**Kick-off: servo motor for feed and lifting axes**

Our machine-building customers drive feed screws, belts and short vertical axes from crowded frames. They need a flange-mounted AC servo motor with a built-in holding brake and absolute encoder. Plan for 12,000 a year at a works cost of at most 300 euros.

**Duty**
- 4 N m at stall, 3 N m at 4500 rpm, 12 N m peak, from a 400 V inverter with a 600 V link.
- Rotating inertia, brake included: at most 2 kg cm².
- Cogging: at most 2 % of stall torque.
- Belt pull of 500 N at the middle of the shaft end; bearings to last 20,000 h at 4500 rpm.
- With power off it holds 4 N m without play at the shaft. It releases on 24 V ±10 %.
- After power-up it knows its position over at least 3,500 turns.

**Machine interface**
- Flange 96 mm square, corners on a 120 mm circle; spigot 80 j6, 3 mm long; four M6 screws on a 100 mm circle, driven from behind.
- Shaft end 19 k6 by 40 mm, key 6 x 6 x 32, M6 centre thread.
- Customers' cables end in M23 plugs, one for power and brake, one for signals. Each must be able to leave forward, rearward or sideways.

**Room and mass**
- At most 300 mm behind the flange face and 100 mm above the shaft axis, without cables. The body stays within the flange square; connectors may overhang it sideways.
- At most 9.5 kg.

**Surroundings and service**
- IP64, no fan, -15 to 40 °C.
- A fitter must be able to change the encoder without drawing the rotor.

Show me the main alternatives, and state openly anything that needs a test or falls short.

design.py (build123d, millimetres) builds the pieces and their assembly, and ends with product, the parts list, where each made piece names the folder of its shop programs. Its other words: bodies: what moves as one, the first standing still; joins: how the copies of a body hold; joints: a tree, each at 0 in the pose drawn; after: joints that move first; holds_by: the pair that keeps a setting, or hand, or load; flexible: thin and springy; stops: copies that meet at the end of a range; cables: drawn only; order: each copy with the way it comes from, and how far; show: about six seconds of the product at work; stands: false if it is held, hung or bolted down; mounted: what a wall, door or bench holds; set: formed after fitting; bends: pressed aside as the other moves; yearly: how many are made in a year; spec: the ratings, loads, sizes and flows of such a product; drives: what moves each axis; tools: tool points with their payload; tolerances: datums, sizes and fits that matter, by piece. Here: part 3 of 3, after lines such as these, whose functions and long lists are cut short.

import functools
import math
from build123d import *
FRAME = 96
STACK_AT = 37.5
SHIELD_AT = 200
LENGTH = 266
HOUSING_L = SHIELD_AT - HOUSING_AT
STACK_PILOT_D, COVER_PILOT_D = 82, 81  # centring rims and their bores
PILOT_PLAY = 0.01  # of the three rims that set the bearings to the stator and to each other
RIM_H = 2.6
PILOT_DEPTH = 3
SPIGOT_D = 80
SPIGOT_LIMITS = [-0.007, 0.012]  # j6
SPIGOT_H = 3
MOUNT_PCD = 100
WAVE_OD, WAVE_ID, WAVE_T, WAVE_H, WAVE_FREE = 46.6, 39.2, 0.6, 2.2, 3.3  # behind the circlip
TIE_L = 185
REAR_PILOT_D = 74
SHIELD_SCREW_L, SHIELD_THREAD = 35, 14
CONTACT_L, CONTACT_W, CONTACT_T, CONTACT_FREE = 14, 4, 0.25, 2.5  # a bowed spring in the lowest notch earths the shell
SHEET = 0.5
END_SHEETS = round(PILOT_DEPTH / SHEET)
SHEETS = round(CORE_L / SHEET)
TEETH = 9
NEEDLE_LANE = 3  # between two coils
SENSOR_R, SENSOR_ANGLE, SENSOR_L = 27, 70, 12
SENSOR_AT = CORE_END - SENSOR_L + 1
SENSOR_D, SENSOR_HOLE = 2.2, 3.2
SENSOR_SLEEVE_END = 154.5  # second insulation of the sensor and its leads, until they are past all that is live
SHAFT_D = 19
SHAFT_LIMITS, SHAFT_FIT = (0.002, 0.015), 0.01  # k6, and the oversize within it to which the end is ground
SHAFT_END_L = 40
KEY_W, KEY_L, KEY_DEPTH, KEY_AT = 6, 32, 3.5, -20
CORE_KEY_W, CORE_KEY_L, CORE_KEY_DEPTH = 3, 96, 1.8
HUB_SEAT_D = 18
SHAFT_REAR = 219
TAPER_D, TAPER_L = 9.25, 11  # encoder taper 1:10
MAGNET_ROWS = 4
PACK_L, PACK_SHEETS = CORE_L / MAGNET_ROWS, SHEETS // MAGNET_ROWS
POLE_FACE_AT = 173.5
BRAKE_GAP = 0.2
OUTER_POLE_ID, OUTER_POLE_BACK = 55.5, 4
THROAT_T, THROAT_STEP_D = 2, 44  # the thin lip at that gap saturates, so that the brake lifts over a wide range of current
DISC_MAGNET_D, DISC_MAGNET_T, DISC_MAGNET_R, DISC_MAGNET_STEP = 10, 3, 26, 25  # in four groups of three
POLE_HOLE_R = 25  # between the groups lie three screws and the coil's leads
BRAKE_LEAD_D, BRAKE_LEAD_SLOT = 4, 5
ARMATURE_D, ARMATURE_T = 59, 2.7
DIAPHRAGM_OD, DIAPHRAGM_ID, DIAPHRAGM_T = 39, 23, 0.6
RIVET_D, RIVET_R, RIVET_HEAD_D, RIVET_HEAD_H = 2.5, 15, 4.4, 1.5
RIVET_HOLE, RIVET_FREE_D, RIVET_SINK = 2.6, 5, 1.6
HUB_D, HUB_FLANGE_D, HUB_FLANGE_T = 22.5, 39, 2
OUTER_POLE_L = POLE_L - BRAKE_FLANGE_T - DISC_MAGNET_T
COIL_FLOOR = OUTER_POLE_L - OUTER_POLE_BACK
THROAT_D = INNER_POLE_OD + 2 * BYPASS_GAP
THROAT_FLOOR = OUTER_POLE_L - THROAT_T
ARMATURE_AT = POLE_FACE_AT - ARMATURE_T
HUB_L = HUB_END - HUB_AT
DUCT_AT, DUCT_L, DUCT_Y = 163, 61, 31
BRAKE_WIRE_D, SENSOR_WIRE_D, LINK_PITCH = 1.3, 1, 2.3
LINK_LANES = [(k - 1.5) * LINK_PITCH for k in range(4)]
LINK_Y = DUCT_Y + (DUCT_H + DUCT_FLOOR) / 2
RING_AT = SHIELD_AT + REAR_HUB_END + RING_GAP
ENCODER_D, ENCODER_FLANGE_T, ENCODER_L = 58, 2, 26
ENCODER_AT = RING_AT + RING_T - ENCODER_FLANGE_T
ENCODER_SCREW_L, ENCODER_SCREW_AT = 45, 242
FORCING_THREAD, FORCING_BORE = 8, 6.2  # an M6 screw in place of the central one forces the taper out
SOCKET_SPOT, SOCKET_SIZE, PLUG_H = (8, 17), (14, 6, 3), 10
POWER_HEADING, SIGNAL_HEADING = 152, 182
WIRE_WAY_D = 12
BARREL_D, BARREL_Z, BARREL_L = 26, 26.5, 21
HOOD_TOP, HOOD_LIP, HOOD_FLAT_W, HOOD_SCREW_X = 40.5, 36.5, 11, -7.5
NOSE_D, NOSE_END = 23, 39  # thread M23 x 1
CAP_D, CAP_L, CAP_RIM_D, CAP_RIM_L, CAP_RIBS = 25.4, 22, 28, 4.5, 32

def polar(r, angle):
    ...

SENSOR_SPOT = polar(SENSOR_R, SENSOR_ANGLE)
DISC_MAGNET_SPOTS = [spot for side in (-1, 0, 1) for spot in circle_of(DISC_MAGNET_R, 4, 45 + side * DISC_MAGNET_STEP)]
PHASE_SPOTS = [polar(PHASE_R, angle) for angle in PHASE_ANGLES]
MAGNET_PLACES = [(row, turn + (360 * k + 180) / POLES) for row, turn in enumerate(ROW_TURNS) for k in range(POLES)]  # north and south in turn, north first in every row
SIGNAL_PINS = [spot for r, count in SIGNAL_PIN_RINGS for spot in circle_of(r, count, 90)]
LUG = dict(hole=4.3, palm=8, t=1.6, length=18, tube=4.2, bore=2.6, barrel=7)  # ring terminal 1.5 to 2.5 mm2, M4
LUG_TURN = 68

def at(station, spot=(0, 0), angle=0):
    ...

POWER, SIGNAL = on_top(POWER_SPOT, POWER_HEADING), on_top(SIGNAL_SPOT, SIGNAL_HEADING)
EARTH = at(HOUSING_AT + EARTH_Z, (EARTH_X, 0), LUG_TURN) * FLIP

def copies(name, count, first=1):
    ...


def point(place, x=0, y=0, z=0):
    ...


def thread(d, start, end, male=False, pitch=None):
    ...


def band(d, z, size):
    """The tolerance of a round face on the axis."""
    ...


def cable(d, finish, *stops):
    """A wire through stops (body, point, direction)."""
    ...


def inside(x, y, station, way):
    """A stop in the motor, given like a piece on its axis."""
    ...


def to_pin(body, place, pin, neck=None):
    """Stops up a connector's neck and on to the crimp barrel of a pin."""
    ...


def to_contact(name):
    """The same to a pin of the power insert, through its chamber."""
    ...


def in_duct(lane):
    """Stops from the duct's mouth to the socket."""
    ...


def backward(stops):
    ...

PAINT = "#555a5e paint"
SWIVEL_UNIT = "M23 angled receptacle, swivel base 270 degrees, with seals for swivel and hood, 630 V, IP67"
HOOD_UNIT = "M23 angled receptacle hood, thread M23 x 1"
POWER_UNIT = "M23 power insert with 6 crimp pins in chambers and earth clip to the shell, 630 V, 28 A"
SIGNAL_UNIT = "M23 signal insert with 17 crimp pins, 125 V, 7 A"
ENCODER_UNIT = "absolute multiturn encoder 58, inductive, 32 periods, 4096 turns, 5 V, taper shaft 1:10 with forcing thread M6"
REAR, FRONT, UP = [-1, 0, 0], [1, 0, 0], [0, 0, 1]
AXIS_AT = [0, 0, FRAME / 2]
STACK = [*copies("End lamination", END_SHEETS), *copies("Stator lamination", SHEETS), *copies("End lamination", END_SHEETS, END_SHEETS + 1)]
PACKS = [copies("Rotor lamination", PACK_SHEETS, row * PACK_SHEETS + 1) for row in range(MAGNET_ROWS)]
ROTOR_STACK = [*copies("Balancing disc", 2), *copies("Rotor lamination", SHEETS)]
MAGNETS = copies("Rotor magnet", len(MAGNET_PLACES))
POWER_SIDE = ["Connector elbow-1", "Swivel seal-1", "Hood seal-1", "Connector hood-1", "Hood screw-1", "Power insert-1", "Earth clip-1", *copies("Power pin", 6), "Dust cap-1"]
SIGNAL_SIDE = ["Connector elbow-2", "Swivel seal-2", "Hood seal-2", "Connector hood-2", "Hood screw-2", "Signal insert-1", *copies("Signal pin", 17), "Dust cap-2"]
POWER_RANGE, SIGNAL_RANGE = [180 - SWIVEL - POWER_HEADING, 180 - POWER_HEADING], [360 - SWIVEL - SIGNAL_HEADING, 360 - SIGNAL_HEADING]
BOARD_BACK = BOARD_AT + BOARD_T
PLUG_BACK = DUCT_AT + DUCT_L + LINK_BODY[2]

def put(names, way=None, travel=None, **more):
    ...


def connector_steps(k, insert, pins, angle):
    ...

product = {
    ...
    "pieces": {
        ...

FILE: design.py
        "Brake coil": {"bought": "potted brake coil 24 V 12 W, 910 turns of enamelled copper wire 0.25, 48 ohm", "material": "copper", "finish": "copper", "grams": 66},
        "Front bearing inner ring": {"bought": "BEARING 6204"},
        "Front bearing outer ring": {"bought": "BEARING 6204"},
        "Front bearing seal": {"bought": "contact seal 2RS, supplied in the front bearing", "material": "rubber NBR", "finish": "#232c55 rubber", "grams": 1},
        "Rear bearing inner ring": {"bought": "BEARING 6203"},
        "Rear bearing outer ring": {"bought": "BEARING 6203"},
        "Wave spring": {"bought": f"wave spring washer for bearing 6204, {WAVE_OD} x {WAVE_ID} x {WAVE_T}, free height {WAVE_FREE}, 90 N at {WAVE_H}", "material": "spring steel", "finish": "bright steel", "grams": 2.3, "flexible": True},
        "Bore circlip": {"bought": "bore circlip DIN 472 47 x 1.75, groove 49.5 x 1.85", "material": "spring steel", "finish": "blackened spring steel", "grams": 6.5, "flexible": True},
        "Shaft circlip": {"bought": "shaft circlip DIN 471 17 x 1, groove 16.2 x 1.1", "material": "spring steel", "finish": "blackened spring steel", "grams": 0.8, "flexible": True},
        "Shim ring": {"bought": "shim ring 17 x 24 x 1, steel, DIN 988", "material": "steel strip, cold rolled", "finish": "steel", "grams": 1.8},
        "Spring pin": {"bought": "slotted spring pin ISO 8752 3 x 12, heavy duty, 6.32 kN", "material": "spring steel", "finish": "oiled spring steel", "grams": 0.4, "flexible": True},
        "Lock washer": {"bought": "spring lock washer M4, DIN 7980, square section, 4.1 x 7 x 1.2", "material": "zinc steel", "finish": "zinc steel", "grams": 0.2},
        "Parallel key": {"bought": "parallel key DIN6885 A 6 x 6 x 32, steel C45", "material": "steel C45", "finish": "bright steel", "grams": 8.7},
        "Washer": {"bought": "small washer ISO 7092 M5, 5.3 x 9 x 1, 200 HV", "material": "zinc steel", "finish": PAINT, "grams": 0.3},  # captive on its screw
        "Core key": {"bought": f"key steel DIN 6880, {CORE_KEY_W} x {CORE_KEY_W} x {CORE_KEY_L}, round ends, steel C45", "material": "steel C45", "finish": "bright steel", "grams": 6.6},
        "Shell contact": {"bought": f"bowed earthing contact spring, {CONTACT_L} x {CONTACT_W} x {CONTACT_T}, free height {CONTACT_FREE}", "material": "beryllium copper, tinned", "finish": "tin", "grams": 0.12, "flexible": True},
        "Shield seal": {"bought": "ORING 76x1.5", "material": "rubber FKM"},
        "Base seal": {"bought": "ORING 21x1.5", "material": "rubber FKM"},
        # All screws but the earth screw carry a thread lock (DIN 267-27), which the joins leave out; the claw screws and the duct screw take 0.6 N m
        # Tie screws and shield screws take 4 N m, for 5 kN: 125 MPa under the washer, 150 when hot
        "Tie screw": {"bought": f"long socket head tie screw M5 x {TIE_L}, grade 8.8", "material": "steel", "finish": PAINT, "grams": 26,
                      "threads": [thread(5, [0, 0, -TIE_L], [0, 0, 22 - TIE_L], True)]},
        "Shield screw": {"bought": f"ISO4762 M5x{SHIELD_SCREW_L}", "finish": PAINT},
        "Cover screw": {"bought": "ISO4762 M4x35", "finish": PAINT},
        "Brake screw": {"bought": "ISO4762 M4x10"},
        "Earth screw": {"bought": "ISO4762 M4x10"},
        "Encoder screw": {"bought": f"ISO4762 M5x{ENCODER_SCREW_L}"},
        "Claw screw": {"bought": "ISO4762 M3x8"},
        "Duct screw": {"bought": "ISO4762 M3x8"},
        "Base screw": {"bought": "ISO4762 M2.5x10", "finish": PAINT},
        "Pole screw": {"bought": "ISO10642 M3x12", "material": "stainless steel 304", "finish": "stainless steel"},  # not magnetic, or it would short the magnets
        "Ring screw": {"bought": "ISO10642 M4x12"},
        "Hood screw": {"bought": "ISO10642 M3x10", "finish": PAINT},
        "Hub rivet": {"bought": f"RIVET {RIVET_D}x{HUB_FLANGE_T + DIAPHRAGM_T:g}", "set": True},
        "Armature rivet": {"bought": f"RIVET {RIVET_D}x{ARMATURE_T - RIVET_SINK + DIAPHRAGM_T:g}", "set": True},
        "Earth lug": {"bought": "bare ring terminal 1.5 to 2.5 mm2, M4", "material": "copper, tinned", "finish": "tin", "grams": 1.2},
        "Lead sleeve": {"bought": f"silicone sleeve for cables, for a hole of {WIRE_WAY_D}", "material": "silicone", "finish": "#b5482f rubber", "grams": 0.3},
        "Brake sleeve": {"bought": f"silicone sleeve for cables, for a hole of {BRAKE_LEAD_D}", "material": "silicone", "finish": "#b5482f rubber", "grams": 0.05},
        "Sensor sleeve": {"bought": f"glass-epoxy sleeve {NEEDLE_LANE} x {SENSOR_D}, one end sealed, class F, tested at 4 kV", "material": "FR4", "finish": "#b9c48a plastic", "grams": 0.2},
        "Link socket": {"bought": "keyed wire socket, 4 poles, 2 A, 125 V, 150 C", "material": "PA6-GF30 V0", "finish": "white plastic", "grams": 0.5},
        "Link plug": {"bought": "keyed wire plug, 4 poles, 2 A, 125 V, 150 C", "material": "PA6-GF30 V0", "finish": "white plastic", "grams": 0.4},
        "Encoder body": {"bought": ENCODER_UNIT, "material": "aluminium", "finish": "aluminium", "grams": 110},
        "Encoder shaft": {"bought": ENCODER_UNIT, "material": "stainless steel", "finish": "bright steel", "grams": 23,
                          "threads": [thread(6, [0, 0, SHAFT_REAR - ENCODER_AT - TAPER_L + FORCING_THREAD], [0, 0, SHAFT_REAR - ENCODER_AT - TAPER_L])]},
        "Encoder board": {"bought": ENCODER_UNIT, "material": "FR4", "finish": "green plastic", "grams": 10},
        "Encoder plug": {"bought": "keyed board plug, 12 poles", "material": "PBT-GF30", "finish": "black plastic", "grams": 1},
        "Connector base": {"bought": SWIVEL_UNIT, "material": "zinc", "finish": PAINT, "grams": 20},
        "Connector elbow": {"bought": SWIVEL_UNIT, "material": "zinc", "finish": PAINT, "grams": 32,
                            "threads": [thread(3, [HOOD_SCREW_X, 0, BARREL_Z - HOOD_SCREW_X], [HOOD_SCREW_X, 0, HOOD_LIP - 9])]},
        "Friction sleeve": {"bought": SWIVEL_UNIT, "material": "acetal (POM)", "finish": "white plastic", "grams": 0.5},
        "Swivel seal": {"bought": SWIVEL_UNIT, "material": "rubber FKM", "finish": "black rubber", "grams": 0.2},
        "Hood seal": {"bought": SWIVEL_UNIT, "material": "rubber FKM", "finish": "black rubber", "grams": 0.1},
        "Connector hood": {"bought": HOOD_UNIT, "material": "zinc", "finish": PAINT, "grams": 50,
                           "threads": [thread(NOSE_D, [BARREL_L, 0, BARREL_Z], [NOSE_END, 0, BARREL_Z], True, 1)]},
        "Power insert": {"bought": POWER_UNIT, "material": "PA6-GF30 V0", "finish": "orange plastic", "grams": 5},
        "Power pin": {"bought": POWER_UNIT, "material": "brass, gold plated", "finish": "gold", "grams": 0.7},
        "Earth clip": {"bought": POWER_UNIT, "material": "phosphor bronze", "finish": "tin", "grams": 0.06, "flexible": True},
        "Signal insert": {"bought": SIGNAL_UNIT, "material": "PA6-GF30 V0", "finish": "green plastic", "grams": 5},
        "Signal pin": {"bought": SIGNAL_UNIT, "material": "brass, gold plated", "finish": "gold", "grams": 0.2},
        "Dust cap": {"bought": "ribbed protective cap M23 x 1", "material": "PP", "finish": "#555a5e plastic", "grams": 4,
                     "threads": [thread(NOSE_D, [0, 0, 0], [0, 0, CAP_L - 2], pitch=1)]},
    },
    "bodies": {
        "frame": [],
        "rotor": ["Shaft-1", "Parallel key-1", "Core key-1", *ROTOR_STACK, *MAGNETS, "Rotor band-1", "Front bearing inner ring-1", "Rear bearing inner ring-1",
                  *copies("Shim ring", 2), "Shaft circlip-1", "Brake hub-1", "Diaphragm spring-1", *copies("Hub rivet", 3), "Encoder shaft-1", "Encoder screw-1"],
        "armature": ["Brake armature-1", *copies("Armature rivet", 3)],
        "power elbow": POWER_SIDE,
        "signal elbow": SIGNAL_SIDE,
    },
    "joins": [
        # The stack is built to its height, not to a count: sheets are added or left out until it measures 104 +-0.25 under the tie screws' force.
        # So pressed, and on a mandrel, it gets a laser seam down each notch, which also puts all sheets on one earth
        *[[a, b, "weld"] for a, b in zip(STACK, STACK[1:])],
        ["Drive-end shield-1", STACK[0], "glue"], ["Rear housing-1", STACK[-1], "glue"],  # anaerobic flange sealant, a closed bead round the room; the faces meet metal on metal
        *[[coil, other, "glue"] for k, coil in enumerate(copies("Coil", TEETH)) for other in ("End insulator-1", "End insulator-2", f"Slot liner-{k + 1}")],  # impregnating resin
        *[[liner, "Stator lamination-1", "glue"] for liner in copies("Slot liner", TEETH)],
        *[["Stator shell-1", name, "glue"] for name in (STACK[END_SHEETS // 2], STACK[len(STACK) // 2], STACK[-END_SHEETS // 2])],
        ["End insulator-1", "Stator lamination-1", "glue"], ["End insulator-2", f"Stator lamination-{SHEETS}", "glue"], ["Shell contact-1", "Stator shell-1", "glue"],
        ["Sensor sleeve-1", "Coil-1", "glue"], ["Temperature sensor-1", "Sensor sleeve-1", "glue"],
        *[[coil, "Wiring board-1", "solder"] for coil in copies("Coil", TEETH)], ["Wiring board-1", "End insulator-2", "glue"],
        ["Spring pin-1", "Drive-end shield-1", "press"], ["Spring pin-2", "Rear housing-1", "press"],
        *[[name, "Shaft-1", "press"] for name in ("Parallel key-1", "Core key-1", "Brake hub-1", "Front bearing inner ring-1", "Rear bearing inner ring-1")],
        *[[a, b, "glue"] for pack in PACKS for a, b in zip(pack, pack[1:])],  # bonding varnish, cured on a keyed mandrel; each pack is built to its height within 0.1
        *[[name, "Shaft-1", "glue"] for name in ROTOR_STACK],  # retaining compound for 175 C; the key clocks the packs and carries the torque
        *[[name, PACKS[row][PACK_SHEETS // 2], "glue"] for name, (row, _) in zip(MAGNETS, MAGNET_PLACES)],
        ["Rotor band-1", "Rotor magnet-1", "glue"],
        *[[name, "Front bearing outer ring-1", "crimp"] for name in copies("Front bearing seal", 2)],  # their rims are sprung into the ring's grooves by the bearing's maker
        ["Brake coil-1", "Outer pole-1", "glue"], ["Friction ring-1", "Outer pole-1", "glue"], ["Friction ring-1", "Inner pole-1", "glue"],
        *[[name, "Diaphragm spring-1", "stake"] for name in copies("Hub rivet", 3)], *[[name, "Brake armature-1", "stake"] for name in copies("Armature rivet", 3)],
        ["Bore circlip-1", "Drive-end shield-1", "snap"], ["Shaft circlip-1", "Shaft-1", "snap"],
        ["Encoder plug-1", "Encoder board-1", "press"], ["Link plug-1", "Link socket-1", "press"],  # held by their contacts and a latch
        ["Link socket-1", "Lead duct-1", "press"], ["Housing seal-1", "End cover-1", "press"],
        ["Lead sleeve-1", "Rear housing-1", "press"], ["Lead sleeve-2", "Bearing shield-1", "press"], ["Brake sleeve-1", "Outer pole-1", "press"],
        ["Power insert-1", "Connector hood-1", "press"], ["Signal insert-1", "Connector hood-2", "press"],  # they click in behind a clip of their own
        ["Rating label-1", "Rear housing-1", "glue"], ["Warning label-1", "Rear housing-1", "glue"],
    ],
    "joints": [
        {"name": "shaft", "type": "hinge", "on": "frame", "moves": "rotor", "at": AXIS_AT, "axis": FRONT, "after": {"brake": BRAKE_GAP}},
        {"name": "brake", "type": "slide", "on": "rotor", "moves": "armature", "at": point(at(ARMATURE_AT)), "axis": FRONT, "range": [0, BRAKE_GAP]},
        {"name": "power swivel", "type": "hinge", "on": "frame", "moves": "power elbow", "at": point(POWER), "axis": UP, "range": POWER_RANGE, "holds_by": ["Friction sleeve-1", "Connector elbow-1"]},
        {"name": "signal swivel", "type": "hinge", "on": "frame", "moves": "signal elbow", "at": point(SIGNAL), "axis": UP, "range": SIGNAL_RANGE, "holds_by": ["Friction sleeve-2", "Connector elbow-2"]},
    ],
    "stops": [
        {"joint": "brake", "at": 0, "between": ["Brake armature-1", "Outer pole-1"]},
        {"joint": "brake", "at": BRAKE_GAP, "between": ["Brake armature-1", "Diaphragm spring-1"]},
        *[{"joint": "power swivel", "at": end, "between": ["Connector elbow-1", "Connector base-1"]} for end in POWER_RANGE],
        *[{"joint": "signal swivel", "at": end, "between": ["Connector elbow-2", "Connector base-2"]} for end in SIGNAL_RANGE],
    ],
    "bends": [["Diaphragm spring-1", name] for name in copies("Armature rivet", 3)],  # drawn flat; with the brake shut these rivets hold it bent by the gap
    # Six poles and nine coils, three in parallel in each phase of a star: 0.75 ohm, 42 V at 1000 rpm; 6.3 A give 4.3 N m cold and 3.9 hot.
    # The rows' steps of 5 degrees leave 0.06 N m of cogging, 1.5 % of the stall torque.
    # The brake must hold 4 N m, but by estimate this one holds 4.5 cold and only 3.4 hot: its magnets pull the armature onto the poles against the diaphragm, and steel runs on steel.
    # The coil turns their flux aside through the outer pole's throat, and the diaphragm lifts the armature: to be tested on 24 V +-10 %, from -15 to 120 C.
    "drives": [
        {"joint": "shaft", "by": ["Coil-1", "Rotor magnet-1"], "rated": 3, "peak": 12, "speed": 4500 * 6, "brake": True},
    ],
    "tools": [{"on": "Shaft-1", "at": [SHAFT_END_L, 0, FRAME / 2], "payload_kg": 0}],
    # Supplies, all from the inverter in its cabinet, which also cuts the torque for a safe stop and carries the brake's varistor:
    #   U, V, W: 3 x 400 V from a 600 V link, 4.9 A rated, 19 A peak; power pins 1, 2 and 6, leads of 1.5 mm2, wiring board, coils.
    #   Earth: power pin 3, with its clip to the hood; lead of 1.5 mm2, lug on the rear housing. On by the screws to the other castings,
    #     by the spring pins to the welded stack, and by the shell contact to the shell.
    #   Brake: 24 V DC, 0.5 A, from the inverter's brake output; power pins 4 (+) and 5 (-), leads of 0.34 mm2 for 600 V, duct, link socket and plug, brake coil.
    #   Encoder: 5 V DC, 0.15 A, with sine, cosine, clock and data; signal pins, cable of 12 cores, plug on the encoder's board.
    #   Temperature: 2 mA from the inverter's sensor input; two signal pins, leads of 0.14 mm2, link plug and socket, duct, sensor between two coils.
    #     Its own insulation and the sleeve round it make the protective separation from the winding.
    "cables": [
        *[cable(2.2, colour, inside(*pad, BOARD_BACK, (0, 0, 1)), inside(pad[0] + bend, pad[1] + 7, BOARD_BACK + 7.5, (bend / 8, 1, 0)), *to_contact(phase))
          for pad, bend, phase, colour in zip(PHASE_SPOTS, (-4, -1, 2), "UVW", ("black rubber", "brown rubber", "grey rubber"))],
        cable(2.2, "#9acd32 rubber", ("frame", point(EARTH, LUG["length"] - LUG["palm"] / 2, 0, LUG["tube"] / 2), [0, -polar(1, LUG_TURN)[0], polar(1, LUG_TURN)[1]]),
              inside(-22, 27, 162, (1, 1, -0.7)), *to_contact("earth")),
        *[cable(BRAKE_WIRE_D, colour, *backward(in_duct(lane)), inside(lane - 4, LINK_Y + 3, DUCT_AT - 5, (-1, 1, -0.6)), *to_contact(name))
          for lane, name, colour in zip(LINK_LANES, ("brake +", "brake -"), ("red rubber", "blue rubber"))],
        *[cable(BRAKE_WIRE_D, colour, *[inside(x, POLE_HOLE_R, POLE_FACE_AT + z, (0, 0, 1)) for z in (COIL_FLOOR, OUTER_POLE_L + DISC_MAGNET_T)], inside(x, 28.8, SHIELD_AT + 3, (0, 0, 1)),
                inside(x + 5, 30, RING_AT, (0, 0, 1)), inside(x + 5, 30, PLUG_BACK + 1, (0, 0, 1)), inside((x + 5 + lane) / 2, 32, PLUG_BACK + 5.5, (-1, 0.4, 0)), inside(lane, LINK_Y, PLUG_BACK, (0, 0, -1)))
          for x, lane, colour in zip((-0.7, 0.7), LINK_LANES, ("red rubber", "blue rubber"))],
        *[cable(SENSOR_WIRE_D, "white rubber", *[inside(SENSOR_SPOT[0] + x, SENSOR_SPOT[1], station, (0, 0, 1)) for station in (SENSOR_AT + SENSOR_L, SENSOR_SLEEVE_END)], *in_duct(lane))
          for x, lane in zip((-0.52, 0.52), LINK_LANES[2:])],
        *[cable(SENSOR_WIRE_D, "white rubber", inside(lane, LINK_Y, PLUG_BACK, (0, 0, 1)), inside(lane + 3.3, LINK_Y + 2.5, PLUG_BACK + 5, (1, 0.7, 0)), inside(lane + 6.5, LINK_Y + 4.5, PLUG_BACK - 2, (0, 0, -1)),
                *to_pin("signal elbow", SIGNAL, SIGNAL_PINS[pin], (x, -3.8))) for x, lane, pin in zip((-0.6, 0.6), LINK_LANES[2:], (1, 0))],
        cable(3.5, "green rubber", inside(SOCKET_SPOT[0], SOCKET_SPOT[1] + SOCKET_SIZE[1] / 2, ENCODER_AT + ENCODER_L + PLUG_H - 2.2, (0, 1, 0)), inside(SOCKET_SPOT[0] + 3, 36.5, 241, (0.1, 0, -1)),
              inside(SOCKET_SPOT[0] + 4.5, 37.5, 231, (0.1, 0, -1)), *to_pin("signal elbow", SIGNAL, SIGNAL_PINS[-1], (0.5, -0.5))),
    ],
    "order": [
        {"group": "stator", "steps": [
            put(STACK[0]), *[put(name, REAR, 5) for name in STACK[1:]], put("Stator shell-1", REAR, 110), put("Shell contact-1", REAR, 25),
            put(copies("Slot liner", TEETH), REAR, 110), put("End insulator-1", FRONT, 20), put("End insulator-2", REAR, 20),
            put(copies("Coil", TEETH), in_place="wound"), put("Sensor sleeve-1", REAR, 30), put("Temperature sensor-1", REAR, 30), put("Wiring board-1", REAR, 10)]},
        {"group": "brake hub", "steps": [
            put("Brake hub-1"), put("Diaphragm spring-1", REAR, 40), put(copies("Hub rivet", 3), REAR, 10), put("Brake armature-1", REAR, 40), put(copies("Armature rivet", 3), REAR, 10)]},
        *[{"group": f"pack {row + 1}", "steps": [put(pack[0]), *[put(name, REAR, 5) for name in pack[1:]]]} for row, pack in enumerate(PACKS)],
        # A jig guides the outer pole against the magnets' pull, and holds it true to the inner pole within 0.05 until its screws are tight.
        {"group": "brake body", "steps": [
            put("Inner pole-1"), put("Magnet carrier-1", FRONT, 25), put(copies("Brake magnet", len(DISC_MAGNET_SPOTS)), FRONT, 25), put("Outer pole-1", FRONT, 25),
            put(copies("Pole screw", 3), REAR, 15), put("Brake sleeve-1", FRONT, 25), put("Brake coil-1", FRONT, 20), put("Friction ring-1", FRONT, 10)]},
        {"group": "bearing shield", "steps": [put("Bearing shield-1"), put("@brake body", FRONT, 10), put(copies("Brake screw", 4), REAR, 45), put("Shield seal-1", FRONT, 40)]},
        # Rotor, brake and shield are joined on the bench, where the brake's gap lies open. The shims are chosen with a slip-fit gauge in the bearing's place,
        # and a feeler checks the gap, 0.2 to 0.25, once the bearing is clamped. Both bearings are greased for life and sealed, and no force passes through their balls.
        {"group": "rotor", "steps": [
            put("Shaft-1"), put("Balancing disc-1", REAR, 185), put("Core key-1", UP, 10), *[put(f"@pack {row + 1}", REAR, 185) for row in range(MAGNET_ROWS)],
            *[put(name, [0, -polar(1, angle)[0], polar(1, angle)[1]], 10) for name, (_, angle) in zip(MAGNETS, MAGNET_PLACES)],
            put("Balancing disc-2", REAR, 90), put("Rotor band-1", in_place="wound"), put("@brake hub", REAR, 60), put("Shim ring-1", REAR, 20), put("@bearing shield", REAR, 60),
            put(["Rear bearing inner ring-1", "Rear bearing outer ring-1"], REAR, 35), put("Shim ring-2", REAR, 25), put("Shaft circlip-1", REAR, 25),
            put("Clamp ring-1", REAR, 25), put(copies("Ring screw", 3), REAR, 30)]},
        {"group": "rear housing", "steps": [put("Rear housing-1"), put("Spring pin-2", FRONT, 15), put("Earth lug-1", FRONT, 35), put("Lock washer-1", FRONT, 35), put("Earth screw-1", FRONT, 45)]},
        {"group": "front bearing", "steps": [put(["Front bearing inner ring-1", "Front bearing outer ring-1"]), put("Front bearing seal-1", FRONT, 5), put("Front bearing seal-2", REAR, 5)]},
        {"group": "duct", "steps": [put("Lead duct-1"), put("Link socket-1", UP, 10)]},
        {"group": "cover", "steps": [put("End cover-1"), put("Housing seal-1", FRONT, 10)]},
        put("Drive-end shield-1"), put("Spring pin-1", REAR, 15), put("@front bearing", FRONT, 35), put("Wave spring-1", FRONT, 20), put("Bore circlip-1", FRONT, 20),
        put("@stator", REAR, 20), put("@rear housing", REAR, 20), put(copies("Washer", 4), REAR, 15), put(copies("Tie screw", 4), REAR, 190),
        # While the housing is empty, both pairs are laid in the duct, and the brake's pair goes up the wire way with the phases.
        put("@duct", REAR, 45), put("Duct screw-1", REAR, 45),
        # A guide sleeve of 19.98, screwed to the shaft's M6, runs in the front bearing before the magnets reach the iron, and a slide carries the shield.
        # The same thread draws the shaft home against the inner ring.
        put("@rotor", REAR, 270), put(copies("Washer", 4, 5), REAR, 20), put(copies("Shield screw", 4), REAR, 50), put("Link plug-1", REAR, 15),
        put(["Encoder body-1", "Encoder shaft-1", "Encoder board-1"], REAR, 30), put("Encoder screw-1", REAR, 60), put(copies("Encoder claw", 3), REAR, 30), put(copies("Claw screw", 3), REAR, 35),
        put("Encoder plug-1", REAR, 10),
        *connector_steps(1, "Power insert-1", [*copies("Power pin", 6), "Earth clip-1"], POWER_HEADING), *connector_steps(2, "Signal insert-1", copies("Signal pin", 17), SIGNAL_HEADING),
        put("@cover", REAR, 30), put(copies("Cover screw", 2), REAR, 40), put("Parallel key-1", UP, 10), put("Rating label-1", [0, -1, 0], 5), put("Warning label-1", [0, 1, 0], 5),
    ],
    "show": [
        {"move": {"power swivel": -152, "signal swivel": 90}, "seconds": 1.2},
        {"move": {"brake": BRAKE_GAP}, "seconds": 0.3},
        {"move": {"shaft": 1080}, "seconds": 2},
        {"move": {"shaft": 720}, "seconds": 1},
        {"move": {"brake": 0}, "seconds": 0.3},
        {"move": {"power swivel": 0, "signal swivel": 0}, "seconds": 1.2},
    ],
    "tolerances": {
        "Drive-end shield": {"features": [band(STACK_PILOT_D - PILOT_PLAY, STACK_AT + RIM_H / 2, "h7"), band(SPIGOT_D, -SPIGOT_H / 2, SPIGOT_LIMITS)]},
        "Shaft": {"features": [band(SHAFT_D + SHAFT_FIT, KEY_AT, [round(limit - SHAFT_FIT, 3) for limit in SHAFT_LIMITS])]},
        "End lamination": {"features": [band(STACK_PILOT_D, SHEET / 2, [-0.05, 0.05])]},
        "Rear housing": {"features": [band(STACK_PILOT_D - PILOT_PLAY, -RIM_H / 2, "h7"), band(REAR_PILOT_D, HOUSING_L - PILOT_DEPTH / 2, "H7")]},
        "Bearing shield": {"features": [band(REAR_PILOT_D - PILOT_PLAY, -RIM_H / 2, "h7")]},
        "Brake hub": {"features": [band(HUB_SEAT_D, HUB_L / 2, "H7")]},
        "Outer pole": {"datums": [[OUTER_POLE_ID / 2, 0, OUTER_POLE_L]],
                       "features": [band(THROAT_D, THROAT_FLOOR + THROAT_T / 2, "H8"), {"at": [(THROAT_D + THROAT_STEP_D) / 4, 0, THROAT_FLOOR], "place": 0.05}]},
    },
    "stands": False,
    "mounted": ["Drive-end shield-1"],
    "spec": {
        "grams": 8300, "size": [LENGTH + SHAFT_END_L, FRAME, None], "volts": 400, "watts": 1410, "ip": 64,
        "mates": [["Drive-end shield-1", f"PCD {MOUNT_PCD}"], ["Shaft-1", "M6"]],
        "loads": [{"on": "Shaft-1", "newtons": 500, "way": [0, 0, -1], "at": [-KEY_AT, 0, FRAME / 2]}, {"joint": "shaft", "newton_metres": 12}],
    },
}
